University groups that study keyhole surgery need a small soft arm on which to compare control methods. Each group orders one, set up for its own bench. The product is a three-chamber pneumatic soft arm: two bending sections in line, each with three air chambers, hanging tip down in a stand.

Cameras watch the arm from the front and both sides. An electromagnetic tracker reports the tip and the joint between the sections, so metal near the arm must not disturb it. Its two probes outlast the arm and must be reusable: one is 1.3 mm thick with a 1.1 mm lead, the other 0.5 by 8 mm with a 0.9 mm lead. Both leads end in 7 mm plugs. A worn arm is changed without dismantling the stand.

The laboratory supplies filtered air at an adjustable pressure through 6 mm tube, a 24 V, 0.5 A adapter and a computer. The room is dry and heated. One push must vent every chamber, and releasing the button must not restart anything.

The maker is a small instrument workshop with no hardened production tools and one technician for assembly.

| Target | Value |
|---|---|
| Volume | 10 a year |
| Bend of each section, unloaded | 30° every way, at 60°/s |
| Bend of each section with 20 g at the tip | at least 20° every way |
| Sideways reach of the arm's end | at least 25 mm |
| Diameter of the sections, without probes and their fixings | at most 13.5 mm |
| Chamber pressure | proof 3 bar, never exceeded in a fault |
| Proof pressure of the rigid supply parts | 4 bar |
| Free height under the tip probe | at least 70 mm |
| Stand with equipment | within 260 x 260 x 300 mm, 2.2 kg |
| Push on the stop | 150 N |
| Free M3 points along the front, for the laboratory's fixtures | at least 8 |

**Design reasoning**

## What each section must push against

A section bends as one arc, so I treat it as a hinge at mid-length. I estimate its stiffness at 20 N mm/rad, to be measured on the first casting. The 20 g load weighs 0.196 N. It acts 16.75 mm below the lower hinge, and the hinges are 30.5 mm apart.

| Case | Moment needed |
|---|---|
| Either section, 30°, no load | 20 × 0.524 = 10.5 N mm |
| Upper, both at 20°, 20 g | 7.0 + 0.196 × (30.5 sin 20° + 16.75 sin 40°) = 11.1 N mm |
| Lower, same case | 7.0 + 0.196 × 16.75 sin 40° = 9.1 N mm |

The arm's own few grams add under 1 N mm, or less than 0.2 bar, and are left out of the pressures below.

A body of 11.75 mm leaves each chamber 19 mm², acting 3.4 mm off the axis: 6.5 N mm per bar. Midway between the chambers' best directions only cos 30° of that counts. At 2.5 bar the worst direction still gives 14.1 N mm, which covers every case. Unloaded, 30° takes 1.9 bar there. Everyday work stays at 1.5 bar, for 24 to 28°.

Length follows from reach. With 25 mm free to bend in each section, the end moves 30.5 sin 30° + 16.75 sin 60° = 29.8 mm. With 20 mm it would move 25.1 mm, which leaves no slack.

## Bending without swelling or stretching

| Choice | Taken | Alternative | Why it loses |
|---|---|---|---|
| Hoop load | two threads in a 0.75 mm wall | thicker plain wall | At the diameter limit about 1.6 mm fits. 0.3 MPa × 5.1 / 1.6 is still 1 MPa, about the modulus of so soft a rubber, so it balloons |
| Lengthwise pull | hollow catheter on the axis | solid cord | The tip probe's lead would have to run outside |
| Air to the lower section | tubes beside the catheter | tubes outside the body | At 30° a tube 6.2 mm off the axis must slide 3.2 mm; at 1.7 mm it slides 0.9 mm |

The threads have opposite hands, so the section does not twist. At 1.25 mm pitch each carries 0.3 × 5.125 × 1.25 / 2 = 0.96 N at proof pressure, and breaks at 7 N. Three close turns bind the wall onto the plugs at each end.

With all three chambers at 3 bar the catheter holds 3 × 19 × 0.3 = 17 N. Glued through 3 mm of disk, that is 1.1 MPa of shear.

Partitions are 0.8 mm thick and meant to give: a filled chamber pushes the core aside and lengthens its own lever.

## Six tubes into an 11.75 mm arm

The tubes are PFA, 0.6 mm outside and 0.4 mm inside, rated 5 bar. Three end in the base disk, over the upper chambers. Three slide through it, run down side channels of the hub, and cross the middle disk at 35° into the lower chambers. Inside the arm they are glued only in the middle disk, so they do not stiffen the upper bend.

A 30° bend in half a second needs about 0.9 cm³ of free air. Through the 0.4 mm bore that is some 14 m/s, which is modest.

## Probes that can be used again

A 7 mm plug cannot pass a 1.47 mm catheter, so the tip probe comes down from above, through the catheter and into a sleeve in its end. Only tape holds it. The side probe lies under PTFE tape at the middle disk, with an O-ring over its lead.

## A stand the cameras can look into

Four legs would hold the top plate more stiffly, but the front pair would stand in the picture. I use two angle legs at the rear corners. They hold the plates 150 mm apart, which leaves 81 mm under the tip probe. Top and foot are the same plate, one turned over.

A 150 N push on the stop lands 49 mm in front of the legs. If the plate's width over one leg takes it all in 1 mm skins, the stress is 150 × 49 / (47 × 1 × 9) = 17 MPa. The panel's bridge sees about 20 MPa beside the button's hole. Printed PETG stands roughly 45 MPa along its layers.

Solid prints would bring stand and equipment to about 2.7 kg, so plates and legs get a sparse filling.

## Air and stop on the deck

The regulators could stand on the bench, further from the tracker. On the deck the thin tubes stay short and the set travels as one piece, so I put them at the back, 60 mm behind the arm's axis. They are piezo types, with no coil, and vent when unpowered.

The supply is set to 2.5 bar. A 2.7 bar relief valve, fully open at 10% over, holds 2.97 bar, provided that it passes all the incoming air. A stuck regulator alone therefore gives a chamber no more than 2.5 bar. If the supply fails high, only 0.03 bar is left under the proof pressure, before the valve's own tolerance, and the inlet for the 6 mm tube has a 3 mm bore, as wide as the valve's. So the inlet needs a restrictor, sized from the laboratory's highest pressure and the valve's flow curve, and the valve needs a lower setting. Neither is in the model yet.

The stop button cuts the regulators' 24 V and drops a self-holding relay. Only a separate start button closes it again. Regulators take 6 W and the whole set 7 W, of the adapter's 12 W.

Each regulator has a four-core lead to the board. The probe leads share a clip on the way to two sockets in the panel, and the stop's lead has its own clip.

## Pieces

| Piece | Material | Process, and what it asks |
|---|---|---|
| Segment, 2 | silicone, 28 Shore A | cast in two pours round wax cores; they melt out, so nothing drags on the partitions |
| Base disk, middle disk, tip cap | resin | resin printed; fine holes print small and are drilled to size |
| Plate, 2; leg, 2; clamp; panel | PETG | filament printed; each lies so that its main load runs along the layers |
| Manifold | acetal | milled; straight drilled passages |
| Valve board | FR4 | etched and populated |
| Catheter, tubes, threads, regulators, fittings, probes, stop button | – | bought |

Screws are austenitic stainless steel. At ten a year no piece needs a hardened tool.

## Assembly, and changing an arm

Legs and plates go together first, then manifold, regulators, board and panel. The arm is built at the bench: catheter and tubes into the base disk, then upper segment, middle disk, lower segment and cap. The fixed joints are glued with flexible cyanoacrylate over primer. The clamp closes on the base disk's neck.

Arm and clamp drop through the plate's 36 mm hole as one, and three upright screws hold them. Six tips push onto Luer cones, two plugs go in, and a screwed clip takes their leads. Changing an arm reverses only these last steps.

## Check against the brief

| Target | Verdict |
|---|---|
| 10 a year | met: no piece needs a hardened tool |
| 30° every way, 60°/s | to be tested; calculated at 1.9 bar |
| 20° with 20 g | to be tested; calculated at 2.0 bar of 2.5 |
| Reach 25 mm | 29.8 mm at 30°; to be tested with the bend |
| Diameter 13.5 mm | met: 11.95 mm over the seam lines |
| Chambers 3 bar | not yet met: if the supply fails high, the limit is not assured until the inlet has a restrictor and the relief valve a lower setting; catheter and glue joints to be proof tested |
| Supply parts 4 bar | to be tested; 30 N on an end fitting, held by six turns of thread |
| 70 mm under the probe | met: 81 mm |
| 260 x 260 x 300 mm | met: 232 x 220 x about 272 mm, over the regulators' leads |
| 2.2 kg | about 1.9 kg estimated; to be weighed |
| 150 N on the stop | to be tested; 17 to 20 MPa calculated in plate and panel, the legs' end flanges not yet worked out |
| 8 free M3 points | met: 10 holes, pocketed for inserts that are fitted when needed |
| View, reusable probes, arm change | met by the layout |
| Stop and restart | met by the circuit |
| Tracker undisturbed | to be tested |

Weak spots:
- Nothing but pressure limits the bend. At 2.5 bar an unloaded section could reach about 47°, so the control program must cap the pressures for each direction before release.
- The regulators and the steel cannulas of the tips stand close enough that the tracker's field must be mapped.
- The manifold's screws lie under the regulators, which must come off first.

design.py (build123d, millimetres) builds the pieces and their assembly, and ends with product, the parts list, where each made piece names the folder of its shop programs. Its other words: bodies: what moves as one, the first standing still; joins: how the copies of a body hold; joints: a tree, each at 0 in the pose drawn; flexible: thin and springy; cables: drawn only; order: each copy with the way it comes from, and how far; show: about six seconds of the product at work; slings: cloth or cord fast to two bodies; in_place: wound, tied or threaded where it sits; yearly: how many are made in a year; spec: the ratings, loads, sizes and flows of such a product; drives: what moves each axis; tools: tool points with their payload. Part 1 of 2:

FILE: design.py
"""Two-segment, three-chamber pneumatic soft arm, hanging in its printed test stand."""
import functools
import math
from itertools import accumulate

from build123d import *


# ---------------------------------------------------------------- silicone segments
ARM_D = 11.75
SOFT_LENGTH = 25  # free to bend, between the plugs of two disks
PLUG_LENGTH = 1.25  # each disk reaches so far into the chambers
SEGMENT_LENGTH = SOFT_LENGTH + 2 * PLUG_LENGTH
OUTER_WALL, COVER = 0.75, 0.375  # the cover is the part of the wall that lies over the thread
CHAMBER_R = ARM_D / 2 - OUTER_WALL
CHAMBERS, PARTITION, CHAMBER_FILLET = 3, 0.8, 0.35
HUB_BORE, HUB_WALL = 2, 0.8  # the core backs the hub from inside
CHANNEL_D, CHANNEL_AT = 1.4, 1.5  # a side channel of the hub in line with each partition
SEAM, SEAM_WIDTH = 32, 1.3  # the mould's double line down each side: its bearing from a partition, and from line to line
BEAD_D, BEAD_HEIGHT = 0.5, 0.1  # each of those lines
LOWER_TURN = 240  # the lower segment is the same casting, two chambers further round
THREAD_D, THREAD_PITCH = 0.12, 1.25  # size 15 polyester, breaks at 7 N
CLOSING_TURNS, CLOSING_PITCH = 3, 0.3  # each thread is tied off with close turns, which bind the wall down on the plugs
THREAD_R = ARM_D / 2 - COVER - THREAD_D / 2

# ---------------------------------------------------------------- ratings
BEND_PLANE, UPPER_BEND, LOWER_BEND = -30, 9, 22
BEND_LIMIT = 30  # from straight, every way, without a load
TWIST_GIVE = 3  # elastic and not driven
WORK_BAR, PROOF_BAR = 1.5, 3
SUPPLY_BAR, RELIEF_BAR = 2.5, 2.7  # no chamber gets more than the gallery holds, and the relief is fully open at 10% over, under the proof pressure
MANIFOLD_PROOF_BAR = 4
STOP_BLOW = 150  # newtons, a palm on the stop button
MOMENT_A_BAR = 0.0065  # N m from one chamber: 19 mm2, 3.4 mm off the axis
STIFFNESS = 0.02  # N m a radian
CHAMBER_BEND = math.degrees(MOMENT_A_BAR * WORK_BAR / STIFFNESS)  # 28 at the working pressure, away from one chamber or from two
ROUND_BEND = CHAMBER_BEND * math.cos(math.radians(90 / CHAMBERS))  # 24 midway between those ways, where the limit takes 1.9 bar
BEND_SPEED = 60  # degrees a second

# ---------------------------------------------------------------- disks, core and pipes
DISK_THICK, DISK_EDGE = 3, 0.2
NECK_HEIGHT, NECK_BORE = 9, 8.2  # the base disk's hollow neck, which the clamp grips
KEY_FLAT = 0.6  # down the neck; it clocks the chambers in the clamp
GLUE_GAP, PLUG_LEAD = 0.04, 0.2
CORE_D, CORE_BORE, CORE_HOLE, CORE_STUB = 1.67, 1.47, 1.75, 13  # 5 French catheter
PIPE_D, PIPE_BORE, PIPE_HOLE = 0.6, 0.4, 0.7
CORE_DRILL, PIPE_DRILL = 1.8, 0.75  # the disks' holes are drawn as printed, and are drilled out to these sizes after the cure
PORT_AT, PASSAGE_AT = 3.6, 1.7  # radii of the chamber ports and of the pipes in the hub
CROSSING_SLANT, KNEE_R = 35, 2.5  # a lower pipe turns aside, and crosses the middle disk into its chamber

# ---------------------------------------------------------------- probes, tape and ring
SIDE_PROBE_D, SIDE_PROBE_BEARING = 1.3, 210
SIDE_PROBE_ABOVE, SIDE_PROBE_BELOW = 6, 11  # from the top of the middle disk
LEAD_D, TIP_LEAD_D = 1.1, 0.9
TAPE_LAYER = 0.12
TAPE_ABOVE, TAPE_TOP_SLANT, TAPE_BELOW, TAPE_BOTTOM_SLANT = 4, 8, 3.4, -7
SECOND_TURN_BELOW, LAST_TURN_WIDTH, LAST_TURN_SLANT = 0.6, 2.4, 14
STEM_D, STEM_LENGTH, STEM_SHANK_D = 1.6, 9, 1.42
STEM_PLAY, STEM_MOUTH, STEM_FUNNEL = 0.1, 1.3, 1  # round lead and coil; across the upper mouth; the length of each lead-in
COIL_D, COIL_LENGTH, COIL_REACH = 0.5, 8, 12.5
WRAP_D, WRAP_FROM, WRAP_TO, WRAP_NOTCH = 4, 1.5, 11.3, 2.3
RING_BORE, RING_CORD, RING_DOWN, RING_TILT = 12, 1.5, 9.2, 11
RING_SQUEEZE, RING_LEAD_AT, RING_LEAD_BEARING = 0.05, 7, 188

# ---------------------------------------------------------------- stand
PLATE_SIZE, PLATE_CORNER, ARM_HOLE = 208, 3, 36
PLATE_THICK = 10
RING_HOLES, RING_HOLES_AT = 12, 24
HOLE_GROUP = [(75.5, 15), (66.5, 15), (69, 29), (55.5, 23), (63, 43)]  # mirrored on all four sides
LEG_SCREWS = [(64, 78), (78, 64), (96, 96)]  # in each corner
CORD_CLIP_HOLE, BLIND_DEPTH = (90, 36), 8.5  # a blind hole in the deck, beside the panel
LEG_FROM, LEG_WIDTH, LEG_WALL, LEG_FLANGE = 57, 59, 27, 5
LEG_HEIGHT = 150
LEG_CORNER, LEG_COVE, LEG_EDGE, LIP_PLAY = 4, 8, 2, 0.25
UNDERSIDE = PLATE_THICK + LEG_HEIGHT
DECK = UNDERSIDE + PLATE_THICK
ROOT_HEIGHT = 4.5  # the upper segment begins so far up inside the plate's hole

# ---------------------------------------------------------------- M3 fastenings
SCREW_D, SCREW_HOLE, HEAD_D, HEAD_HEIGHT, HEAD_KEY = 3, 3.4, 5.5, 3, 2.5
COUNTERBORE_D, COUNTERBORE_DEPTH = 6.2, 4
INSERT_D, INSERT_LENGTH, INSERT_POCKET = 4, 4, 5
LEAD_IN = 0.4

# ---------------------------------------------------------------- base clamp
COLLAR_D, COLLAR_BORE, COLLAR_PLAY = 18, 10, 0.3
CLAMP_HEIGHT, CLAMP_R, CLAMP_SECTOR, CLAMP_CORNER = 8, 29, 84, 3
CLAMP_TURN = -90  # the bracket lies to the right, and the pinch screw's head faces the open front of the deck
CLAMP_SCREWS = (60, 90, 120)  # bearings, in the ring of holes
PILOT_DEPTH, PILOT_WALL, PILOT_PLAY = 1.5, 3, 0.2
SLIT, EAR_THICK, EAR_FROM, EAR_REACH = 2, 9, 3, 11  # the slit takes up 0.64 of the bore before it closes
PINCH_AT = 6.7  # the pinch screw runs 0.7 deep through a notch of the neck, so the arm can't drop out of a slack clamp
PINCH_WINDOW = 8.4  # where the screw's hole opens into the seat, with square ends

# ---------------------------------------------------------------- air supply on the deck
VALVES, VALVE_PITCH, VALVE_Y = 6, 17, 82
MANIFOLD = (108, 44, 18)
MANIFOLD_CORNER, MANIFOLD_EDGE = 3, 0.3
GALLERY_D, GALLERY_Z = 5, 9
END_THREAD, END_PITCH, END_DRILL = 9.728, 0.907, 8.8  # G1/8 port, ISO 228; six turns engage, and the air pushes a fitting with 30 N
END_THREAD_DEPTH, END_DRILL_DEPTH = 8, 10
FEED_D, SEAL_BORE, SEAL_CORD, SEAL_DEPTH = 2, 3, 1, 0.8
TAP_DRILL, TAP_DEPTH, TAP_DRILL_DEPTH, DRILL_POINT = 2.5, 9, 12, 118
VALVE_BODY, VALVE_FOOT, VALVE_SCREWS_APART = (16, 30, 46), 5, 37
OUTLET_Z, OUTLET_THREAD, OUTLET_DEPTH = 18, 5, 6
VALVE_PLUG_D, VALVE_PLUG_HEIGHT = 8, 9
LUER_D, LUER_TAPER, LUER_LENGTH, LUER_ENGAGED = 4, 0.06, 8, 6.5  # ISO 80369-7 cone
LUER_HEX, LUER_HEX_LENGTH = 8, 3
TIP_LENGTH, TIP_HUB_D, TIP_HUB_LENGTH, TIP_FLANGE_D = 30, 6, 9, 7.5
TIP_NOSE_D, TIP_NOSE_END = 2.8, 17
CANNULA_D, CANNULA_BORE, CANNULA_FROM, CANNULA_MOUTH = 1.07, 0.69, 13, 0.1  # 19 gauge, ISO 9626
TIP_GRIP = 8  # the pipe is glued so far into the cannula
FITTING_HEX, FITTING_THREAD_LENGTH, SUPPLY_TUBE_D = 13, 6.5, 6
GASKET_RIM, GASKET_THICK, GASKET_GAP = 1.5, 1, 0.8  # under the hexagon of every fitting, free and squeezed

# ---------------------------------------------------------------- electrics on the deck
BOARD, BOARD_CORNER, BOARD_X, BOARD_HOLE = (60, 100, 1.6), 3, -70, 3.5
SPACER_D, SPACER_BORE, SPACER_HEIGHT = 6, 3.2, 5
VALVE_SOCKET_X, VALVE_SOCKET_PITCH = 22, 14.5  # on the board
STOP_SOCKET = (-2, 43)  # on the board
PANEL_WIDTH, PANEL_SPAN, PANEL_HEIGHT, PANEL_WALL, PANEL_FOOT = 36, 74, 38, 6, 5
BUTTON_THREAD, BUTTON_HEAD_D, BUTTON_DEPTH, BUTTON_Y = 16, 30, 26, 8
SOCKET_THREAD, SOCKET_DEPTH_BELOW, SOCKET_Y, SOCKETS_APART = 8, 14, -20, 16
RING_NUT_THICK, PANEL_PLAY = 3, 0.3
PLUG_NOSE_D, PLUG_NOSE, PLUG_KEY, PLUG_GRIP_D, PLUG_GRIP = 5.6, 5, 1, 7, 10
CLIP_WIDTH, CLIP_THICK, CLIP_REACH = 6, 1, 7
CORD_D = 3  # leads of the regulators and of the stop button

ON_FACE = (Align.CENTER, Align.CENTER, Align.MIN)
UNDER_FACE = (Align.CENTER, Align.CENTER, Align.MAX)


# ================================================================ places
def polar(radius, bearing, z=0):
    return Vector(radius * math.cos(math.radians(bearing)), radius * math.sin(math.radians(bearing)), z)


def both_sides(points, across="x"):
    return [(s * x, y) if across == "x" else (x, s * y) for x, y in points for s in (-1, 1)]


def up(z):
    return Pos(0, 0, z)


def thread_places(hand, each_turn):
    """Places along one thread, which begins at a seam: close turns over each plug, and an open helix between them."""
    pitches = [CLOSING_PITCH] * CLOSING_TURNS + [THREAD_PITCH] * round(SOFT_LENGTH / THREAD_PITCH) + [CLOSING_PITCH] * CLOSING_TURNS
    depths = accumulate((pitch / each_turn for pitch in pitches for _ in range(each_turn)), initial=PLUG_LENGTH - CLOSING_TURNS * CLOSING_PITCH)
    return [up(-depth) * Rot(0, 0, SEAM + hand * 360 * k / each_turn) * Pos(THREAD_R, 0, 0) for k, depth in enumerate(depths)]


ROOT = up(UNDERSIDE + ROOT_HEIGHT)
BASE = ROOT * up(DISK_THICK)
MIDDLE = ROOT * up(-SEGMENT_LENGTH)
LOWER_ROOT = MIDDLE * up(-DISK_THICK) * Rot(0, 0, LOWER_TURN)
CAP = MIDDLE * up(-DISK_THICK - SEGMENT_LENGTH)
CAP_FACE = CAP * up(-DISK_THICK)
FACING = Rot(0, 0, BEND_PLANE)  # bearings and slants of probes, tape and ring count from here
TAPE = MIDDLE * FACING
RING = ROOT * FACING * up(-RING_DOWN) * Rot(0, -RING_TILT, 0)
CLAMP = up(DECK) * Rot(0, 0, CLAMP_TURN)
PINCH = CLAMP * Pos(0, -PINCH_AT, CLAMP_HEIGHT / 2) * Rot(0, 90, 0)
PARTITIONS = [360 * k / CHAMBERS for k in range(CHAMBERS)]
PORTS = [bearing + 180 / CHAMBERS for bearing in PARTITIONS]
KNEE_ASIDE, KNEE_HEIGHT = KNEE_R * (1 - math.cos(math.radians(CROSSING_SLANT))), KNEE_R * math.sin(math.radians(CROSSING_SLANT))
PASSAGE = Pos(PASSAGE_AT, -KNEE_ASIDE / 2)  # of the first lower pipe, in the base disk and down the hub
CROSSING = Pos(PASSAGE_AT, KNEE_ASIDE / 2) * Rot(CROSSING_SLANT, 0, 0)  # where it enters the middle disk
SIDE_PROBE_AT = polar((ARM_D + SIDE_PROBE_D) / 2, SIDE_PROBE_BEARING)

QUARTERS = [Rot(0, 0, 90 * k) for k in range(4)]
GRID_HOLES = [(q * Pos(x, y)).position for q in QUARTERS for x, y in both_sides(HOLE_GROUP, "y")]
LEG_PLACES = [q * Pos(LEG_FROM, LEG_FROM, PLATE_THICK) for q in QUARTERS[:2]]
LEG_HOLES = [(x - LEG_FROM, y - LEG_FROM) for x, y in LEG_SCREWS]
LEG_TOPS = [leg * Pos(x, y, LEG_HEIGHT) for leg in LEG_PLACES for x, y in LEG_HOLES]
LEG_FEET = [leg * Pos(x, y, 0) * Rot(180, 0, 0) for leg in LEG_PLACES for x, y in LEG_HOLES]

MANIFOLD_PLACE = Pos(0, VALVE_Y, DECK)
MANIFOLD_HOLES = both_sides([(t, r - VALVE_Y) for r, t in (HOLE_GROUP[0], HOLE_GROUP[2])])
VALVE_XS = [(k - (VALVES - 1) / 2) * VALVE_PITCH for k in range(VALVES)]
VALVE_HOLES = both_sides([(0, VALVE_SCREWS_APART / 2)], "y")
VALVE_PLACES = [MANIFOLD_PLACE * Pos(x, 0, MANIFOLD[2]) for x in VALVE_XS]
OUTLETS = [v * Pos(0, -VALVE_BODY[1] / 2, OUTLET_Z) * Rot(90, 0, 0) for v in VALVE_PLACES]
TIP_PLACES = [o * Pos(0, 0, GASKET_GAP + LUER_HEX_LENGTH + LUER_LENGTH - LUER_ENGAGED) for o in OUTLETS]
INLET, RELIEF = (MANIFOLD_PLACE * Pos(s * MANIFOLD[0] / 2, 0, GALLERY_Z) * Rot(0, s * 90, 0) for s in (1, -1))

BOARD_PLACE = Pos(BOARD_X, 0, DECK + SPACER_HEIGHT)
BOARD_HOLES = both_sides([(-r - BOARD_X, t) for r, t in (HOLE_GROUP[0], HOLE_GROUP[4])], "y")
VALVE_SOCKETS = [(VALVE_SOCKET_X, ((VALVES - 1) / 2 - k) * VALVE_SOCKET_PITCH) for k in range(VALVES)]
PANEL_PLACE = Pos(HOLE_GROUP[4][0], 0, DECK)
PANEL_HOLES = both_sides([(0, HOLE_GROUP[4][1])], "y")
PANEL_SOCKETS = both_sides([(SOCKETS_APART / 2, SOCKET_Y)])
BUTTON_PLACE = PANEL_PLACE * Pos(0, BUTTON_Y, PANEL_HEIGHT)
SOCKET_PLACES = [PANEL_PLACE * Pos(x, y, PANEL_HEIGHT) for x, y in PANEL_SOCKETS]

CLAMP_SEATS = [CLAMP * Pos(polar(RING_HOLES_AT, bearing)) for bearing in CLAMP_SCREWS]
MANIFOLD_SEATS = [MANIFOLD_PLACE * Pos(x, y) for x, y in MANIFOLD_HOLES]
BOARD_SEATS = [Pos(BOARD_X + x, y, DECK) for x, y in BOARD_HOLES]
PANEL_SEATS = [PANEL_PLACE * Pos(x, y) for x, y in PANEL_HOLES]
CLIP_SEATS = [Pos(polar(RING_HOLES_AT, -60, DECK)), Pos(*CORD_CLIP_HOLE, DECK) * Rot(0, 0, 90)]  # for the probes' leads, and for the stop button's
DECK_SEATS = CLAMP_SEATS + MANIFOLD_SEATS + BOARD_SEATS + PANEL_SEATS + CLIP_SEATS

# Each pipe: its regulator, counted from the left, and its bearing in the base disk.
UPPER_PIPES = {"A": (3, PORTS[0]), "B": (1, PORTS[1]), "C": (5, PORTS[2])}
LOWER_PIPES = {"A": (4, PARTITIONS[0]), "B": (2, PARTITIONS[1]), "C": (0, PARTITIONS[2])}


# ================================================================ the arm
@functools.cache
def hub_section(wall=0):
    """The three-lobed hollow of the hub, or with a wall its outside."""
    with BuildSketch() as hub:
        Circle(HUB_BORE / 2 + wall)
        with PolarLocations(CHANNEL_AT, CHAMBERS):
            Circle(CHANNEL_D / 2 + wall)
    return hub.sketch


@functools.cache
def chamber_section(inset=0):
    """The three air chambers, or with an inset the plugs that fit them."""
    hub = hub_section(HUB_WALL + inset)
    with BuildSketch() as chambers:
        Circle(CHAMBER_R - inset)
        add(hub, mode=Mode.SUBTRACT)
        with PolarLocations(ARM_D / 4, CHAMBERS):
            Rectangle(ARM_D / 2, PARTITION + 2 * inset, mode=Mode.SUBTRACT)
        fillet(chambers.vertices(), CHAMBER_FILLET)
    return chambers.sketch


def skin_section():
    """The outside, with the mould's double line on each side."""
    bead_r = ARM_D / 2 + BEAD_HEIGHT - BEAD_D / 2
    with BuildSketch() as skin:
        Circle(ARM_D / 2)
        for side in (-1, 1):
            with PolarLocations(bead_r, 2, SEAM + side * math.degrees(SEAM_WIDTH / ARM_D)):
                Circle(BEAD_D / 2)
    return skin.sketch


def make_silicone_segment():
    # First pour and cover cure into one rubber round the threads, and are one piece here
    # The partitions are meant to give: a filled chamber spreads and pushes the core aside, which lengthens its lever.
    skin, chambers, hub = skin_section(), chamber_section(), hub_section()
    with BuildPart() as body:
        with BuildSketch():
            add(skin)
            add(chambers, mode=Mode.SUBTRACT)
            add(hub, mode=Mode.SUBTRACT)
        extrude(amount=-SEGMENT_LENGTH)
    return body.part


def disk_blank(plugs_up, plugs_down):
    """A disk below z = 0, with the core's hole, and three plugs that centre and clock each segment."""
    plugs = chamber_section(GLUE_GAP)
    with BuildPart() as disk:
        Cylinder(ARM_D / 2, DISK_THICK, align=UNDER_FACE)
        chamfer(disk.edges().filter_by(GeomType.CIRCLE), DISK_EDGE)
        Hole(CORE_HOLE / 2)
        for wanted, z, way in ((plugs_up, 0, 1), (plugs_down, -DISK_THICK, -1)):
            if wanted:
                with BuildSketch(Plane.XY.offset(z)):
                    add(plugs)
                extrude(amount=way * PLUG_LENGTH)
                chamfer(disk.edges().group_by(Axis.Z)[-1 if way > 0 else 0], PLUG_LEAD)
    return disk.part


def key_plane(play=0):
    """The flat of the neck, as the clamp lies; what is kept lies above it."""
    return Plane.XZ.offset(KEY_FLAT - (ARM_D + play) / 2)


def make_base_disk():
    blank = disk_blank(False, True)
    with BuildPart() as disk:
        add(blank)
        with BuildSketch(Plane.XY.offset(-DISK_EDGE).rotated((0, 0, CLAMP_TURN))):
            Circle(ARM_D / 2)
            split(bisect_by=key_plane())
            Circle(NECK_BORE / 2, mode=Mode.SUBTRACT)
        extrude(amount=NECK_HEIGHT + DISK_EDGE)
        chamfer(disk.faces().sort_by(Axis.Z)[-1].outer_wire().edges(), LEAD_IN)
        with Locations(BASE.inverse() * PINCH):  # notch for the pinch screw
            Cylinder(SCREW_HOLE / 2, ARM_D, mode=Mode.SUBTRACT)
        with PolarLocations(PORT_AT, CHAMBERS, PORTS[0]):  # ports of the upper chambers
            Hole(PIPE_HOLE / 2)
        with Locations(*(Rot(0, 0, bearing) * PASSAGE for bearing in PARTITIONS)):  # the lower segment's pipes slide in these
            Hole(PIPE_HOLE / 2)
    return disk.part


def make_middle_disk():
    # Three straight, slanted holes lead from the hub's side channels through the plugs of the lower chambers
    blank = disk_blank(True, True)
    with BuildPart() as disk:
        add(blank)
        with Locations(*(Rot(0, 0, bearing) * CROSSING * Pos(0, 0, PIPE_HOLE / 2) for bearing in PARTITIONS)):
            Cylinder(PIPE_HOLE / 2, 2 * DISK_THICK + PLUG_LENGTH, align=UNDER_FACE, mode=Mode.SUBTRACT)
    return disk.part


def make_tip_cap():
    return disk_blank(True, False)


def core(above, below):
    # One catheter runs from base to cap. It is drawn as a length for each segment, and both are glued where they meet in the middle disk
    with BuildPart() as tube:
        with BuildSketch(Plane.XY.offset(above)):
            Circle(CORE_D / 2)
            Circle(CORE_BORE / 2, mode=Mode.SUBTRACT)
        extrude(amount=-(above + SEGMENT_LENGTH + below))
    return tube.part


def make_upper_core():
    return core(DISK_THICK + CORE_STUB, DISK_THICK / 2)


def make_lower_core():
    return core(DISK_THICK / 2, DISK_THICK)


def pipe_along(route):
    with BuildPart() as tube:
        with BuildSketch(Plane(route @ 0, z_dir=route % 0)):
            Circle(PIPE_D / 2)
            Circle(PIPE_BORE / 2, mode=Mode.SUBTRACT)
        sweep(path=route)
    return tube.part


def supply_line(valve, end):
    """From a syringe tip down through a hole of the base disk. The origin is ROOT."""
    nose = ROOT.inverse() * TIP_PLACES[valve] * Pos(0, 0, TIP_LENGTH)
    out, over_clamp = nose.z_axis.direction, Vector(end.X, end.Y, DISK_THICK + CORE_STUB)
    with BuildLine() as route:
        first = Line(nose.position - out * TIP_GRIP, nose.position + out)
        Spline(first @ 1, over_clamp, tangents=(out, (0, 0, -1)), tangent_scalars=(0.7, 1.6))
        Line(over_clamp, end)
    return route.wire()


def make_upper_pipe(chamber):
    valve, bearing = UPPER_PIPES[chamber]
    return pipe_along(supply_line(valve, polar(PORT_AT, bearing, -PLUG_LENGTH)))


def make_lower_pipe(chamber):
    """One tube from its syringe tip: through the base disk, down a side channel of the upper hub, round a knee and through the middle disk into a lower chamber."""
    valve, bearing = LOWER_PIPES[chamber]
    knee, crossing = (up(-SEGMENT_LENGTH) * Rot(0, 0, bearing) * place for place in (PASSAGE * up(KNEE_HEIGHT), CROSSING))
    through = (DISK_THICK + PLUG_LENGTH) / math.cos(math.radians(CROSSING_SLANT))
    supply = supply_line(valve, knee.position)
    with BuildLine() as route:
        add(supply)
        TangentArc(knee.position, crossing.position, tangent=(0, 0, -1))
        Line(crossing.position, (crossing * up(-through - PIPE_D)).position)
    return pipe_along(route.wire())


# ================================================================ probes, tape and ring
def make_side_probe():
    with BuildPart() as probe:
        with Locations((0, 0, SIDE_PROBE_ABOVE)):
            Cylinder(SIDE_PROBE_D / 2, SIDE_PROBE_ABOVE + SIDE_PROBE_BELOW, align=UNDER_FACE)
        fillet(probe.edges().sort_by(Axis.Z)[0], SIDE_PROBE_D * 0.4)
    return probe.part


def taut_loop(big, small, bearing, apart):
    """The line of a band drawn taut round the arm and a thin rod beside it."""
    leaves = math.degrees(math.acos((big - small) / apart))
    on_arm = [polar(big, bearing + a) for a in (leaves, 180, -leaves)]
    on_rod = [polar(apart, bearing) + polar(small, bearing + a) for a in (-leaves, 0, leaves)]
    with BuildLine() as loop:
        ThreePointArc(*on_arm)
        Line(on_arm[-1], on_rod[0])
        ThreePointArc(*on_rod)
        Line(on_rod[-1], on_arm[0])
    return loop.wire()


def make_tape_band():
    inside, first_turn, second_turn, last_turn = (Face(taut_loop(ARM_D / 2 + k * TAPE_LAYER, SIDE_PROBE_D / 2 + k * TAPE_LAYER, SIDE_PROBE_BEARING, SIDE_PROBE_AT.length)) for k in range(4))
    with BuildPart() as slanted:  # the last turn runs off downward
        extrude(last_turn, ARM_D, both=True)
        with Locations(Pos(0, 0, LAST_TURN_WIDTH / 4) * Rot(LAST_TURN_SLANT / -2, LAST_TURN_SLANT, 0)):
            Box(2 * ARM_D, 2 * ARM_D, LAST_TURN_WIDTH, mode=Mode.INTERSECT)
    with BuildPart() as band:
        extrude(second_turn, ARM_D, both=True)
        split(bisect_by=Plane(up(-SECOND_TURN_BELOW) * Rot(0, TAPE_BOTTOM_SLANT, 0)), keep=Keep.TOP)
        extrude(first_turn, ARM_D, both=True)
        add(slanted.part)
        split(bisect_by=Plane(Pos(0, 0, TAPE_ABOVE) * Rot(0, TAPE_TOP_SLANT, 0)), keep=Keep.BOTTOM)
        split(bisect_by=Plane(Pos(0, 0, -TAPE_BELOW) * Rot(0, TAPE_BOTTOM_SLANT, 0)), keep=Keep.TOP)
        extrude(inside, ARM_D, both=True, mode=Mode.SUBTRACT)
    return band.part


def make_o_ring():
    """As fitted: stretched over the arm and the side probe's lead."""
    bow = RING_CORD + LEAD_D
    loop = taut_loop((ARM_D + RING_CORD) / 2 - RING_SQUEEZE, bow, RING_LEAD_BEARING, RING_LEAD_AT - bow / 2)
    with BuildPart() as ring:
        with BuildSketch(Plane(loop @ 0, z_dir=loop % 0)):
            Circle(RING_CORD / 2)
        sweep(path=loop)
    return ring.part


def make_probe_stem():
    """The white sleeve of the tip probe, seated in the end of the core. The origin is on the cap's face."""
    # The probe comes down the core: one funnel leads it into the sleeve, and its lead stops in the next
    lead_r, coil_r, funnel = (TIP_LEAD_D + STEM_PLAY) / 2, (COIL_D + STEM_PLAY) / 2, COIL_LENGTH - COIL_REACH + STEM_FUNNEL / 4
    outside = [(STEM_SHANK_D / 2, DISK_THICK), (STEM_SHANK_D / 2, 0), (STEM_D / 2, 0), (STEM_D / 2, -STEM_LENGTH)]
    inside = [(coil_r, -STEM_LENGTH), (coil_r, funnel - STEM_FUNNEL), (lead_r, funnel), (lead_r, DISK_THICK - STEM_FUNNEL), (STEM_MOUTH / 2, DISK_THICK)]
    with BuildPart() as stem:
        with BuildSketch(Plane.XZ):
            Polygon(*outside, *inside, align=None)
        revolve(axis=Axis.Z)
    return stem.part


def make_tip_probe():
    with BuildPart() as coil:
        with Locations((0, 0, -COIL_REACH)):
            Cylinder(COIL_D / 2, COIL_LENGTH, align=ON_FACE)
    return coil.part


def make_tip_wrap():
    length, waist = WRAP_TO - WRAP_FROM, WRAP_D / 2
    with BuildPart() as wrap:
        with BuildSketch(Plane.XZ.shift_origin((0, 0, -WRAP_FROM))):
            with BuildLine():
                side = Spline((waist * 0.55, 0), (waist * 0.95, -0.25 * length), (waist, -0.5 * length), (waist * 0.85, -0.8 * length), (waist * 0.35, -length))
                step, on_coil, on_stem = WRAP_FROM - STEM_LENGTH, (COIL_D + GLUE_GAP) / 2, (STEM_D + GLUE_GAP) / 2
                Polyline(side @ 1, (on_coil, -length), (on_coil, step), (on_stem, step), (on_stem, 0), side @ 0)
            make_face()
        revolve(axis=Axis.Z)
        with BuildSketch(Plane.XZ):  # the wrap gapes at the front, and shows the stem
            with Locations((0, -WRAP_FROM)):
                SlotOverall(2 * WRAP_NOTCH, STEM_D * 0.9, rotation=90)
        extrude(amount=WRAP_D, mode=Mode.SUBTRACT)
    return wrap.part


# ================================================================ the stand
def make_plate():
    """z = 0 is the face toward the legs."""
    # Upside down, the same piece is the foot plate
    with BuildPart() as plate:
        with BuildSketch():
            RectangleRounded(PLATE_SIZE, PLATE_SIZE, PLATE_CORNER)
            Circle(ARM_HOLE / 2, mode=Mode.SUBTRACT)
        extrude(amount=PLATE_THICK)
        chamfer(plate.edges().group_by(Axis.Z)[-1], LEAD_IN)
        with Locations((0, 0, PLATE_THICK)):
            with PolarLocations(RING_HOLES_AT, RING_HOLES):  # each small hole takes an insert from above
                CounterBoreHole(SCREW_HOLE / 2, INSERT_D / 2, INSERT_POCKET)
            with Locations(*GRID_HOLES):
                CounterBoreHole(SCREW_HOLE / 2, INSERT_D / 2, INSERT_POCKET)
            with Locations(CORD_CLIP_HOLE):
                CounterBoreHole(SCREW_HOLE / 2, INSERT_D / 2, INSERT_POCKET, BLIND_DEPTH)
            with Locations(*QUARTERS), Locations(*LEG_SCREWS):
                CounterBoreHole(SCREW_HOLE / 2, COUNTERBORE_D / 2, COUNTERBORE_DEPTH)
    return plate.part


def make_leg():
    """An angle with a flange at each end, and a lip that takes the corner of each plate."""
    hollow, seat = LEG_WIDTH - LEG_WALL, PLATE_SIZE / 2 + LIP_PLAY - LEG_FROM
    with BuildPart() as bay:
        with Locations((0, 0, LEG_HEIGHT / 2)):
            Box(2 * hollow, 2 * hollow, LEG_HEIGHT - 2 * LEG_FLANGE)
        fillet(bay.edges(), LEG_COVE)
    with BuildPart() as leg:
        with BuildSketch(Plane.XY.offset(-PLATE_THICK)):
            RectangleRounded(LEG_WIDTH, LEG_WIDTH, LEG_CORNER, align=Align.MIN)
        extrude(amount=LEG_HEIGHT + 2 * PLATE_THICK)
        add(bay.part, mode=Mode.SUBTRACT)
        fillet([e for e in leg.edges(Select.LAST) if min(e.center().X, e.center().Y) < LEG_CORNER / 2], LEG_EDGE)
        with BuildSketch(Plane.XY.offset(-PLATE_THICK), Plane.XY.offset(LEG_HEIGHT)):
            RectangleRounded(2 * seat, 2 * seat, PLATE_CORNER)
        extrude(amount=PLATE_THICK, mode=Mode.SUBTRACT)
        for outward in (Plane.XY.offset(LEG_HEIGHT + PLATE_THICK), -Plane.XY.offset(-PLATE_THICK)):
            with BuildSketch(outward):
                RectangleRounded(2 * (seat + LEAD_IN), 2 * (seat + LEAD_IN), PLATE_CORNER + LEAD_IN)
            extrude(amount=-LEAD_IN, taper=45, mode=Mode.SUBTRACT)
        with Locations(*(Pos(x, y, z) * Rot(flip, 0, 0) for x, y in LEG_HOLES for z, flip in ((LEG_HEIGHT, 0), (0, 180)))):
            Cylinder(INSERT_D / 2, INSERT_LENGTH, align=UNDER_FACE, mode=Mode.SUBTRACT)
            Cylinder(SCREW_HOLE / 2, LEG_FLANGE + 1, align=UNDER_FACE, mode=Mode.SUBTRACT)
    return leg.part


def make_base_clamp():
    """A slit collar that grips the base disk's neck, in line with its ears, on a bracket with a pilot. z = 0 is the deck."""
    shoulder = ROOT_HEIGHT + DISK_THICK + NECK_HEIGHT - PLATE_THICK
    pilot_r = ARM_HOLE / 2 - PILOT_PLAY
    sector = [(0, 0), *(polar(2 * CLAMP_R, 90 + s * CLAMP_SECTOR / 2) for s in (-1, 1))]
    with BuildPart() as clamp:
        with BuildSketch():
            Circle(pilot_r)
            Circle(pilot_r - PILOT_WALL, mode=Mode.SUBTRACT)
            Polygon(*sector, align=None, mode=Mode.INTERSECT)
        extrude(amount=-PILOT_DEPTH)
        with BuildSketch() as bracket:
            Circle(CLAMP_R)
            Polygon(*sector, align=None, mode=Mode.INTERSECT)
            fillet(bracket.vertices().group_by(Axis.Y)[-1], CLAMP_CORNER)
            Circle(COLLAR_D / 2)
            with Locations((0, -EAR_FROM)):  # ears, opposite the bracket
                Rectangle(2 * EAR_THICK + SLIT, EAR_REACH - EAR_FROM, align=(Align.CENTER, Align.MAX))
        extrude(amount=CLAMP_HEIGHT)
        Hole(COLLAR_BORE / 2)
        with BuildSketch():
            Circle((ARM_D + COLLAR_PLAY) / 2)
            split(bisect_by=key_plane(COLLAR_PLAY))
        extrude(amount=shoulder, mode=Mode.SUBTRACT)
        chamfer(clamp.edges(Select.LAST).group_by(Axis.Z)[0], LEAD_IN)
        Box(SLIT, EAR_REACH + 1, 3 * CLAMP_HEIGHT, align=(Align.CENTER, Align.MAX, Align.CENTER), mode=Mode.SUBTRACT)
        with Locations(*(polar(RING_HOLES_AT, bearing) for bearing in CLAMP_SCREWS)):
            Hole(SCREW_HOLE / 2)
        with Locations(CLAMP.inverse() * PINCH):
            Cylinder(SCREW_HOLE / 2, 2 * EAR_THICK + SLIT, mode=Mode.SUBTRACT)
            Box(SCREW_HOLE, PINCH_AT, PINCH_WINDOW, align=(Align.CENTER, Align.MIN, Align.CENTER), mode=Mode.SUBTRACT)
            with Locations((0, 0, -SLIT / 2 - EAR_THICK)):
                Cylinder(INSERT_D / 2, INSERT_LENGTH, align=ON_FACE, mode=Mode.SUBTRACT)
    return clamp.part


def cap_screw(length):
    with BuildPart() as screw:
        Cylinder(HEAD_D / 2, HEAD_HEIGHT, align=ON_FACE)
        Cylinder(SCREW_D / 2, length, align=UNDER_FACE)
        chamfer([screw.edges().sort_by(Axis.Z)[end] for end in (0, -1)], HEAD_HEIGHT / 10)
        with BuildSketch(Plane.XY.offset(HEAD_HEIGHT)):
            RegularPolygon(HEAD_KEY / 2, 6, major_radius=False)
        extrude(amount=-HEAD_HEIGHT * 0.55, mode=Mode.SUBTRACT)
    return screw.part


def make_short_screw():
    return cap_screw(10)


def make_screw():
    return cap_screw(12)


def make_long_screw():
    return cap_screw(20)


def make_insert():
    with BuildPart() as insert:
        Cylinder(INSERT_D / 2, INSERT_LENGTH, align=UNDER_FACE)
        Hole(SCREW_D / 2)
    return insert.part


# ================================================================ air supply
def make_manifold():
    """One gallery feeds the six regulators that stand on it."""
    length, width, height = MANIFOLD
    point = 1 / 2 / math.tan(math.radians(DRILL_POINT / 2))  # of a drill, for each mm of its diameter
    with BuildPart() as block:
        with BuildSketch():
            RectangleRounded(length, width, MANIFOLD_CORNER)
        extrude(amount=height)
        chamfer(block.edges().group_by(Axis.Z)[-1], MANIFOLD_EDGE)
        with Locations(*(MANIFOLD_PLACE.inverse() * end for end in (INLET, RELIEF))):
            Hole(GALLERY_D / 2)
            CounterBoreHole(END_DRILL / 2, END_THREAD / 2, END_THREAD_DEPTH, END_DRILL_DEPTH)
            with Locations((0, 0, -END_DRILL_DEPTH)):
                Cone(0, END_DRILL / 2, END_DRILL * point, align=UNDER_FACE, mode=Mode.SUBTRACT)
        with Locations((0, 0, height)):
            with Locations(*MANIFOLD_HOLES):
                CounterBoreHole(SCREW_HOLE / 2, COUNTERBORE_D / 2, COUNTERBORE_DEPTH)
            with Locations(*((x, 0) for x in VALVE_XS)):
                CounterBoreHole(FEED_D / 2, SEAL_BORE / 2 + SEAL_CORD, SEAL_DEPTH, height - GALLERY_Z)
                with Locations(*VALVE_HOLES):
                    CounterBoreHole(TAP_DRILL / 2, SCREW_D / 2, TAP_DEPTH, TAP_DRILL_DEPTH)
                    with Locations((0, 0, -TAP_DRILL_DEPTH)):
                        Cone(0, TAP_DRILL / 2, TAP_DRILL * point, align=UNDER_FACE, mode=Mode.SUBTRACT)
    return block.part


def make_regulator():
    """Fed from below, with an M5 outlet in front, a shallow exhaust recess behind and an M8 plug on top."""
    width, depth, height = VALVE_BODY
    with BuildPart() as valve:
        Box(width, depth, height, align=ON_FACE)
        fillet(valve.edges().filter_by(Axis.Z), width / 10)
        with BuildSketch():
            RectangleRounded(width, MANIFOLD[1], width / 10)
        extrude(amount=VALVE_FOOT)
        with Locations(*VALVE_HOLES):
            Hole(SCREW_HOLE / 2)
        with Locations((0, 0, height)):
            Cylinder(VALVE_PLUG_D / 2, VALVE_PLUG_HEIGHT, align=ON_FACE)
        with Locations(Pos(0, depth / 2, OUTLET_Z) * Rot(-90, 0, 0)):
            Cylinder(OUTLET_THREAD / 2 + 1, 1, align=UNDER_FACE, mode=Mode.SUBTRACT)
        Cylinder(FEED_D / 2, OUTLET_Z + FEED_D, align=ON_FACE, mode=Mode.SUBTRACT)
        with Locations(Pos(0, -depth / 2, OUTLET_Z) * Rot(90, 0, 0)):
            Cylinder(OUTLET_THREAD / 2, OUTLET_DEPTH + 1, align=UNDER_FACE, mode=Mode.SUBTRACT)
            Cylinder(FEED_D * 0.45, depth / 2, align=UNDER_FACE, mode=Mode.SUBTRACT)
    return valve.part


def make_port_seal():
    with BuildPart() as ring:
        Torus((SEAL_BORE + SEAL_CORD) / 2, SEAL_CORD / 2)
    return ring.part


def gasket(bore):
    with BuildPart() as washer:
        Cylinder(bore / 2 + GASKET_RIM, GASKET_THICK)
        Hole(bore / 2)
    return washer.part


def make_outlet_gasket():
    return gasket(OUTLET_THREAD)


def make_end_gasket():
    return gasket(END_THREAD)


def luer_r(from_tip):
    return (LUER_D + LUER_TAPER * from_tip) / 2


def make_luer_fitting():
    with BuildPart() as fitting:
        with BuildSketch():
            RegularPolygon(LUER_HEX / 2, 6, major_radius=False)
        extrude(amount=LUER_HEX_LENGTH)
        Cylinder(OUTLET_THREAD / 2, OUTLET_DEPTH, align=UNDER_FACE)
        with Locations((0, 0, LUER_HEX_LENGTH)):
            Cone(luer_r(LUER_LENGTH), luer_r(0), LUER_LENGTH, align=ON_FACE)
        Hole(FEED_D / 2)
    return fitting.part


def make_syringe_tip():
    """The hub of a blunt dispensing tip, which takes the Luer cone."""
    outside = [(TIP_FLANGE_D / 2, 0), (TIP_FLANGE_D / 2, 1), (TIP_HUB_D / 2, 1), (TIP_HUB_D / 2, TIP_HUB_LENGTH), (TIP_NOSE_D / 2, TIP_NOSE_END)]
    inside = [(CANNULA_D / 2, TIP_NOSE_END), (CANNULA_D / 2, CANNULA_FROM), (luer_r(LUER_ENGAGED - TIP_HUB_LENGTH), TIP_HUB_LENGTH), (luer_r(LUER_ENGAGED), 0)]
    with BuildPart() as tip:
        with BuildSketch(Plane.XZ):
            Polygon(*outside, *inside, align=None)
        revolve(axis=Axis.Z)
    return tip.part


def make_tip_cannula():
    """The steel tube of that tip. The pipe slides freely into its deburred mouth."""
    with BuildPart() as cannula:
        with Locations((0, 0, TIP_LENGTH)):
            Cylinder(CANNULA_D / 2, TIP_LENGTH - CANNULA_FROM, align=UNDER_FACE)
            CounterSinkHole(CANNULA_BORE / 2, CANNULA_BORE / 2 + CANNULA_MOUTH, counter_sink_angle=60)
    return cannula.part


def end_fitting(length, bore):
    """A hexagon on a G1/8 stud, with a round body of that length."""
    with BuildPart() as fitting:
        with BuildSketch():
            RegularPolygon(FITTING_HEX / 2, 6, major_radius=False, rotation=30)
        extrude(amount=FITTING_HEX / 2)
        Cylinder(FITTING_HEX * 0.48, length, align=ON_FACE)
        Cylinder(END_THREAD / 2, FITTING_THREAD_LENGTH, align=UNDER_FACE)
        chamfer(fitting.edges().sort_by(Axis.Z)[-1], LEAD_IN)
        Cylinder(bore / 2, FITTING_THREAD_LENGTH, align=UNDER_FACE, mode=Mode.SUBTRACT)
    return fitting.part


def make_air_inlet():
    length = 3 * SUPPLY_TUBE_D
    body = end_fitting(length, SUPPLY_TUBE_D / 2)
    with BuildPart() as inlet:
        add(body)
        with Locations((0, 0, length)):
            CounterBoreHole(SUPPLY_TUBE_D / 4, SUPPLY_TUBE_D / 2, length - FITTING_HEX / 2, length)
    return inlet.part


def make_relief_valve():
    length = 2 * FITTING_HEX
    body = end_fitting(length, SUPPLY_TUBE_D / 2)
    with BuildPart() as valve:
        add(body)
        with Locations(Pos(0, 0, length / 2) * Rot(90, 0, 0)):  # vent, twice the inlet's area
            Hole(SUPPLY_TUBE_D / 4)
    return valve.part


# ================================================================ electrics
def make_valve_board():
    with BuildPart() as board:
        with BuildSketch():
            RectangleRounded(*BOARD[:2], BOARD_CORNER)
            with Locations(*BOARD_HOLES):
                Circle(BOARD_HOLE / 2, mode=Mode.SUBTRACT)
        extrude(amount=BOARD[2])
    return board.part


def make_spacer():
    with BuildPart() as spacer:
        Cylinder(SPACER_D / 2, SPACER_HEIGHT, align=ON_FACE)
        Hole(SPACER_BORE / 2)
    return spacer.part


def make_panel():
    """A bridge that carries the stop button and the sockets of the two probes."""
    with BuildPart() as panel:
        with BuildSketch(Plane.YZ) as side:
            Rectangle(PANEL_SPAN, PANEL_HEIGHT, align=(Align.CENTER, Align.MIN))
            Rectangle(2 * (PANEL_HOLES[1][1] + COUNTERBORE_D), PANEL_FOOT, align=(Align.CENTER, Align.MIN))
            Rectangle(PANEL_SPAN - 2 * PANEL_WALL, PANEL_HEIGHT - PANEL_WALL, align=(Align.CENTER, Align.MIN), mode=Mode.SUBTRACT)
            fillet(side.vertices().filter_by_position(Axis.Y, 1, PANEL_HEIGHT), PANEL_WALL / 2)
        extrude(amount=PANEL_WIDTH / 2, both=True)
        with Locations(*PANEL_HOLES):
            Hole(SCREW_HOLE / 2)
        with Locations((0, BUTTON_Y)):
            Hole((BUTTON_THREAD + PANEL_PLAY) / 2)
        with Locations(*PANEL_SOCKETS):
            Hole((SOCKET_THREAD + PANEL_PLAY) / 2)
    return panel.part


def make_stop_button():
    with BuildPart() as button:
        Cylinder(BUTTON_THREAD / 2, BUTTON_DEPTH / 2, align=UNDER_FACE)
        Cylinder(BUTTON_THREAD * 0.4, BUTTON_DEPTH, align=UNDER_FACE)
        Cylinder(BUTTON_HEAD_D / 3, BUTTON_HEAD_D / 3, align=ON_FACE)
        with Locations((0, 0, BUTTON_HEAD_D / 3)):
            Cylinder(BUTTON_HEAD_D / 2, BUTTON_HEAD_D / 3, align=ON_FACE)
        fillet(button.edges().sort_by(Axis.Z)[-1], BUTTON_HEAD_D / 5)
    return button.part


def keyed_section():
    with BuildSketch() as section:
        Circle(PLUG_NOSE_D / 2)
        Rectangle(PLUG_KEY, (PLUG_NOSE_D + PLUG_KEY) / 2, align=(Align.CENTER, Align.MIN))
    return section.sketch


def make_probe_socket():
    """A probe plugs in from below, and the tracker's cable from above."""
    mouth = keyed_section()
    with BuildPart() as socket:
        Cylinder(SOCKET_THREAD / 2, SOCKET_DEPTH_BELOW, align=UNDER_FACE)
        Cylinder(SOCKET_THREAD * 0.7, RING_NUT_THICK, align=ON_FACE)
        with BuildSketch(Plane.XY.offset(RING_NUT_THICK - PLUG_NOSE), Plane.XY.offset(-SOCKET_DEPTH_BELOW)):
            add(mouth)
        extrude(amount=PLUG_NOSE, mode=Mode.SUBTRACT)
    return socket.part


def make_probe_plug():
    nose = keyed_section()
    with BuildPart() as plug:
        extrude(nose, PLUG_NOSE)
        Cylinder(PLUG_GRIP_D / 2, PLUG_GRIP, align=UNDER_FACE)
        chamfer(plug.edges().sort_by(Axis.Z)[0], PLUG_GRIP_D / 4)
    return plug.part


def p_clip(bore):
    """A loop along x, in front of the screw that goes through both of its tabs."""
    with BuildPart() as clip:
        with BuildSketch(Plane.YZ):
            Polygon((-CLIP_REACH, 0), (CLIP_WIDTH * 0.6, 0), (CLIP_WIDTH * 0.6, 2 * CLIP_THICK), (-CLIP_REACH, 2 * CLIP_THICK), align=None)
            with Locations((-CLIP_REACH, CLIP_THICK + bore / 2)):
                Circle(bore / 2 + CLIP_THICK)
                Circle(bore / 2, mode=Mode.SUBTRACT)
        extrude(amount=CLIP_WIDTH / 2, both=True)
        Hole(SCREW_HOLE / 2)
    return clip.part


def make_lead_clip():
    return p_clip(LEAD_D + TIP_LEAD_D)


def make_cord_clip():
    return p_clip(CORD_D)


def ring_nut(thread):
    with BuildPart() as nut:
        with BuildSketch():
            RegularPolygon(thread / 2 + RING_NUT_THICK / 2, 6, major_radius=False, rotation=30)
            Circle(thread / 2, mode=Mode.SUBTRACT)
        extrude(amount=-RING_NUT_THICK)
    return nut.part


def make_button_nut():
    return ring_nut(BUTTON_THREAD)


def make_socket_nut():
    return ring_nut(SOCKET_THREAD)

if __name__ == "__main__":
    segment, plate, leg, insert = make_silicone_segment(), make_plate(), make_leg(), make_insert()
    short_screw, screw, long_screw = make_short_screw(), make_screw(), make_long_screw()
    regulator, port_seal, luer_fitting, syringe_tip = make_regulator(), make_port_seal(), make_luer_fitting(), make_syringe_tip()
    end_gasket, outlet_gasket, probe_plug, tip_cannula = make_end_gasket(), make_outlet_gasket(), make_probe_plug(), make_tip_cannula()
    spacer, probe_socket, socket_nut = make_spacer(), make_probe_socket(), make_socket_nut()
    assembly = Compound(children=[
        ROOT * segment,  # Silicone segment-1
        LOWER_ROOT * segment,  # Silicone segment-2
        BASE * make_base_disk(),  # Base disk-1
        MIDDLE * make_middle_disk(),  # Middle disk-1
        CAP * make_tip_cap(),  # Tip cap-1
        ROOT * make_upper_core(),  # Upper core-1
        LOWER_ROOT * make_lower_core(),  # Lower core-1
        ROOT * make_upper_pipe("A"),  # Upper pipe A-1
        ROOT * make_upper_pipe("B"),  # Upper pipe B-1
        ROOT * make_upper_pipe("C"),  # Upper pipe C-1
        ROOT * make_lower_pipe("A"),  # Lower pipe A-1
        ROOT * make_lower_pipe("B"),  # Lower pipe B-1
        ROOT * make_lower_pipe("C"),  # Lower pipe C-1
        TAPE * Pos(SIDE_PROBE_AT) * make_side_probe(),  # Side probe-1
        TAPE * make_tape_band(),  # Tape band-1
        RING * make_o_ring(),  # O-ring-1
        CAP_FACE * make_probe_stem(),  # Probe stem-1
        CAP_FACE * make_tip_probe(),  # Tip probe-1
        CAP_FACE * FACING * make_tip_wrap(),  # Tip wrap-1
        up(UNDERSIDE) * plate,  # Plate-1
        up(PLATE_THICK) * Rot(0, 180, 0) * plate,  # Plate-2
        *[place * leg for place in LEG_PLACES],  # Leg
        CLAMP * make_base_clamp(),  # Base clamp-1
        *[place * insert for place in LEG_TOPS + LEG_FEET + DECK_SEATS],  # Insert
        PINCH * Rot(180, 0, 0) * up(SLIT / 2 + EAR_THICK) * insert,  # Insert
        *[place * up(PLATE_THICK - COUNTERBORE_DEPTH) * short_screw for place in LEG_TOPS + LEG_FEET],  # Short screw
        *[place * up(PANEL_FOOT) * short_screw for place in PANEL_SEATS],  # Short screw
        *[place * up(2 * CLIP_THICK) * short_screw for place in CLIP_SEATS],  # Short screw
        *[place * up(CLAMP_HEIGHT) * screw for place in CLAMP_SEATS],  # Screw
        *[place * up(SPACER_HEIGHT + BOARD[2]) * screw for place in BOARD_SEATS],  # Screw
        *[place * Pos(x, y, VALVE_FOOT) * screw for place in VALVE_PLACES for x, y in VALVE_HOLES],  # Screw
        *[place * up(MANIFOLD[2] - COUNTERBORE_DEPTH) * long_screw for place in MANIFOLD_SEATS],  # Long screw
        PINCH * up(SLIT / 2 + EAR_THICK) * long_screw,  # Long screw
        MANIFOLD_PLACE * make_manifold(),  # Manifold-1
        *[place * up(GASKET_GAP / 2) * end_gasket for place in (INLET, RELIEF)],  # End gasket
        INLET * up(GASKET_GAP) * make_air_inlet(),  # Air inlet-1
        RELIEF * up(GASKET_GAP) * make_relief_valve(),  # Relief valve-1
        *[place * up(-SEAL_DEPTH / 2) * port_seal for place in VALVE_PLACES],  # Port seal
        *[place * regulator for place in VALVE_PLACES],  # Regulator
        *[place * up(GASKET_GAP / 2) * outlet_gasket for place in OUTLETS],  # Outlet gasket
        *[place * up(GASKET_GAP) * luer_fitting for place in OUTLETS],  # Luer fitting
        *[place * syringe_tip for place in TIP_PLACES],  # Syringe tip
        *[place * tip_cannula for place in TIP_PLACES],  # Tip cannula
        *[place * spacer for place in BOARD_SEATS],  # Spacer
        BOARD_PLACE * make_valve_board(),  # Valve board-1
        PANEL_PLACE * make_panel(),  # Panel-1
        BUTTON_PLACE * make_stop_button(),  # Stop button-1
        BUTTON_PLACE * up(-PANEL_WALL) * make_button_nut(),  # Button nut-1
        *[place * probe_socket for place in SOCKET_PLACES],  # Probe socket
        *[place * up(-PANEL_WALL) * socket_nut for place in SOCKET_PLACES],  # Socket nut
        *[place * up(-SOCKET_DEPTH_BELOW) * probe_plug for place in SOCKET_PLACES],  # Probe plug
        CLIP_SEATS[0] * make_lead_clip(),  # Lead clip-1
        CLIP_SEATS[1] * make_cord_clip(),  # Cord clip-1
    ])


# ================================================================ the product
def copies(name, first, last):
    return [f"{name}-{k}" for k in range(first, last + 1)]


def at(place, x=0, y=0, z=0):
    return list((place * Pos(x, y, z)).position)


def way(place, x=0, y=0, z=1):
    return list((place * Pos(x, y, z)).position - place.position)


def thread(male, d, pitch, start, end):
    return {"male": male, "d": d, "pitch": pitch, "from": start, "to": end}


UPPER, LOWER = copies("Silicone segment", 1, 2)
UPPER_JOINT, LOWER_JOINT = "bending of silicone segment 1", "bending of silicone segment 2"
RED, WHITE, PFA = "#b4666f rubber", "#e6e5df plastic", "#eef0f0 plastic"
THREAD, BLUNT_TIP = "polyester thread, size 15, 7 N", "blunt Luer dispensing tip, 19 gauge x 13"
DOWN = (0, 0, -1)
LEG_INSERTS, DECK_INSERTS = len(LEG_TOPS + LEG_FEET), len(DECK_SEATS)
PINCH_INSERT = f"Insert-{LEG_INSERTS + DECK_INSERTS + 1}"
PIPES = {f"{level} pipe {chamber}": valve for level, pipes in (("Upper", UPPER_PIPES), ("Lower", LOWER_PIPES)) for chamber, (valve, _) in pipes.items()}


def bending(name, on, moves, root, flexes):
    """A segment bends every way about the middle of its length, to BEND_LIMIT from straight."""
    return {"name": name, "type": "ball", "on": on, "moves": moves, "at": at(root, z=-SEGMENT_LENGTH / 2), "axis": [0, 0, 1], "flexes": flexes,
            "range": {"tilt": [-BEND_LIMIT, BEND_LIMIT], "lean": [-BEND_LIMIT, BEND_LIMIT], "turn": [-TWIST_GIVE, TWIST_GIVE]}}


def aim(upper, lower):
    """Joint values that bend each segment toward a (bearing, angle from straight)."""
    values = {}
    for name, (bearing, bend) in ((UPPER_JOINT, upper), (LOWER_JOINT, lower)):
        toward = polar(bend, bearing)
        values |= {f"{name}.tilt": round(-toward.X, 1), f"{name}.lean": round(-toward.Y, 1)}
    return values


def winding(root, hand, first, second):
    """One reinforcing thread, wound in its groove under the cover; the two of a segment have opposite hands, so that it doesn't twist."""
    # It goes into the segment's mould with the wax cores, is cast into the wall, and carries the hoop load.
    places = thread_places(hand, 6)
    tangent = (0, hand, -THREAD_PITCH / (2 * math.pi * THREAD_R))
    return {"d": THREAD_D, "finish": RED, "bought": THREAD,
            "through": [[first if 2 * k < len(places) else second, at(root * p), way(root * p, *tangent)] for k, p in enumerate(places)]}


def cable(d, finish, *points):
    return {"d": d, "finish": finish, "through": [list(p) for p in points]}


def valve_lead(k):
    plug, (x, y) = at(VALVE_PLACES[k], z=VALVE_BODY[2] + VALVE_PLUG_HEIGHT), VALVE_SOCKETS[k]
    socket = at(BOARD_PLACE, x, y, BOARD[2])
    crest = [(plug[0] + socket[0]) / 2, (plug[1] + socket[1]) / 2, plug[2] + 12 + 3 * k]
    return cable(CORD_D, "grey rubber", ("frame", plug, [0, 0, 1]), ("frame", crest, [socket[0] - plug[0], socket[1] - plug[1], 0]), ("frame", socket, [0, 0, -1]))


def through_clip(k, bore, aside=0):
    """Where a lead enters and leaves the loop of a clip."""
    return [("frame", at(CLIP_SEATS[k], s * CLIP_WIDTH / 2, aside - CLIP_REACH, CLIP_THICK + bore / 2), way(CLIP_SEATS[k], 1, 0, 0)) for s in (-1, 1)]


def into_plug(k, aside):
    """The end of a probe's lead: through the clip, in under the panel and up into its plug."""
    tail = SOCKET_PLACES[k] * up(-SOCKET_DEPTH_BELOW - PLUG_GRIP)
    return *through_clip(0, LEAD_D + TIP_LEAD_D, aside), ("frame", at(tail, -10, -3, -11), [1, 0.2, 0]), ("frame", at(tail), [0, 0, 1])


BEHIND = PLATE_SIZE / 2 + 3
# Rails: 24 V 0.5 A from a mains adapter into J1 of the valve board, through fuse F1; 9 V 0.5 A from U1 for the microcontroller A1, which makes its own 5 V.
# The stop button (J2, its black lead) lies in the 24 V of all six regulators, which vent their chambers without power, and in the coil of the self-holding relay K1.
# Letting it go starts nothing: K1 stays open until the start button SW1 on the board is pressed. A1 reads the regulators' rail on its pin 5, and holds its commands at 0 while that is dead.
# Regulators 1 to 6 (1 W each): J3 to J8, each by a four-core lead with 24 V, a 0 to 5 V command, 0 V and the pressure signal.
# Tip probe: lead inside the core to the first probe socket. Side probe: lead under the tape and the O-ring to the second.
# Each probe's lead holds the twisted pairs of its coils in one jacket, and the stop button's lead has two cores.
# The leads to the board end in keyed JST XH plugs, which are not drawn
# Air: filtered, at SUPPLY_BAR, into the push-in inlet. Compressor, computer (USB) and the tracker's cabinet stand apart and are left out.
cables = [
    *(winding(ROOT, hand, "frame", "middle") for hand in (1, -1)),
    *(winding(LOWER_ROOT, hand, "middle", "tip") for hand in (1, -1)),
    cable(TIP_LEAD_D, "white plastic",
          ("tip", at(CAP_FACE, z=COIL_LENGTH - COIL_REACH), [0, 0, 1]), ("tip", at(CAP), [0, 0, 1]),
          ("middle", at(LOWER_ROOT), [0, 0, 1]), ("middle", at(MIDDLE), [0, 0, 1]),
          ("frame", at(ROOT), [0, 0, 1]), ("frame", at(BASE, z=CORE_STUB + 2), [0, 0, 1]),
          ("frame", [0, -11, DECK + 24], [0, -1, 0]), ("frame", [1, -24, DECK + 11], [0.3, -0.6, -1]), *into_plug(0, LEAD_D / 2)),
    cable(LEAD_D, "white plastic",
          ("middle", at(TAPE * Pos(SIDE_PROBE_AT), z=SIDE_PROBE_ABOVE), [0, 0, 1]),
          ("frame", at(RING, *polar(RING_LEAD_AT, RING_LEAD_BEARING)), way(FACING, -0.25, 0.1)), ("frame", at(ROOT * FACING, -11.6, 0, 1), way(FACING, -0.4)),
          ("frame", [-16, 2, DECK + 8], [-0.1, -0.7, 1]), ("frame", [-13, -16, DECK + 16], [0.6, -1, 0]), ("frame", [-1, -27, DECK + 8], [0.8, -0.3, -0.9]),
          *into_plug(1, -TIP_LEAD_D / 2)),
    *(valve_lead(k) for k in range(VALVES)),
    cable(CORD_D, "black rubber",
          ("frame", at(BUTTON_PLACE, z=-BUTTON_DEPTH), [0, 0, -1]), ("frame", [78, 10, DECK + 2.5], [1, 0.2, 0]), *through_clip(1, CORD_D),
          ("frame", [90, 66, DECK + 3], [-0.3, 1, 0]), ("frame", [62, BEHIND - 2, DECK + 4], [-1, 0.4, 0]), ("frame", [46, BEHIND, DECK], [-1, 0, -0.4]),
          ("frame", [0, BEHIND, UNDERSIDE - 1], [-1, 0, 0]), ("frame", [-46, BEHIND, DECK], [-1, 0, 0.4]), ("frame", [-62, BEHIND - 2, DECK + 5], [-1, -0.4, 0.2]),
          ("frame", [-82, 72, DECK + 24], [0, -1, 0.2]), ("frame", at(BOARD_PLACE, *STOP_SOCKET, BOARD[2]), [0, 0, -1])),
]


def put(names, direction=(0, 0, 1), travel=25):
    return {"put": [names] if isinstance(names, str) else names, "from": list(direction), "travel": travel}


product = {
    "name": "Three-chamber pneumatic soft arm",
    "yearly": 10,
    "pieces": {
        "Silicone segment": {"folder": "segment", "material": "silicone", "finish": RED, "flexible": True},
        "Base disk": {"folder": "base_disk", "material": "resin", "finish": "clear"},
        "Middle disk": {"folder": "middle_disk", "material": "resin", "finish": "clear"},
        "Tip cap": {"folder": "tip_cap", "material": "resin", "finish": "#9a9594 plastic"},
        "Plate": {"folder": "plate", "material": "PETG", "finish": WHITE},
        "Leg": {"folder": "leg", "material": "PETG", "finish": WHITE},
        "Base clamp": {"folder": "base_clamp", "material": "PETG", "finish": WHITE},
        "Panel": {"folder": "panel", "material": "PETG", "finish": WHITE},
        "Manifold": {"folder": "manifold", "material": "acetal (POM)", "finish": "white plastic", "threads": [
            *(thread(False, SCREW_D, 0.5, [x, y, MANIFOLD[2]], [x, y, MANIFOLD[2] - TAP_DEPTH]) for x in VALVE_XS for _, y in VALVE_HOLES),
            *(thread(False, END_THREAD, END_PITCH, [s * MANIFOLD[0] / 2, 0, GALLERY_Z], [s * (MANIFOLD[0] / 2 - END_THREAD_DEPTH), 0, GALLERY_Z]) for s in (1, -1))]},
        "Valve board": {"folder": "valve_board", "material": "FR4", "finish": "green plastic"},
        **{name: {"bought": "5 French braided catheter 1.67 x 1.47", "material": "TPU", "finish": "#2a78b8 plastic", "grams": 0.03, "flexible": True} for name in ("Upper core", "Lower core")},
        **{name: {"bought": "PFA tube 0.6 x 0.4, 5 bar", "material": "PFA", "finish": PFA, "grams": 0.03, "flexible": True} for name in PIPES},
        "Side probe": {"bought": "electromagnetic tracker probe 1.3 mm", "finish": "white plastic", "grams": 0.1},
        "Tip probe": {"bought": "electromagnetic tracker probe 0.5 x 8", "finish": "#3a3634 plastic", "grams": 0.01},
        "Probe stem": {"bought": "probe sleeve 1.6 mm", "material": "PA12", "finish": "white plastic", "grams": 0.02},
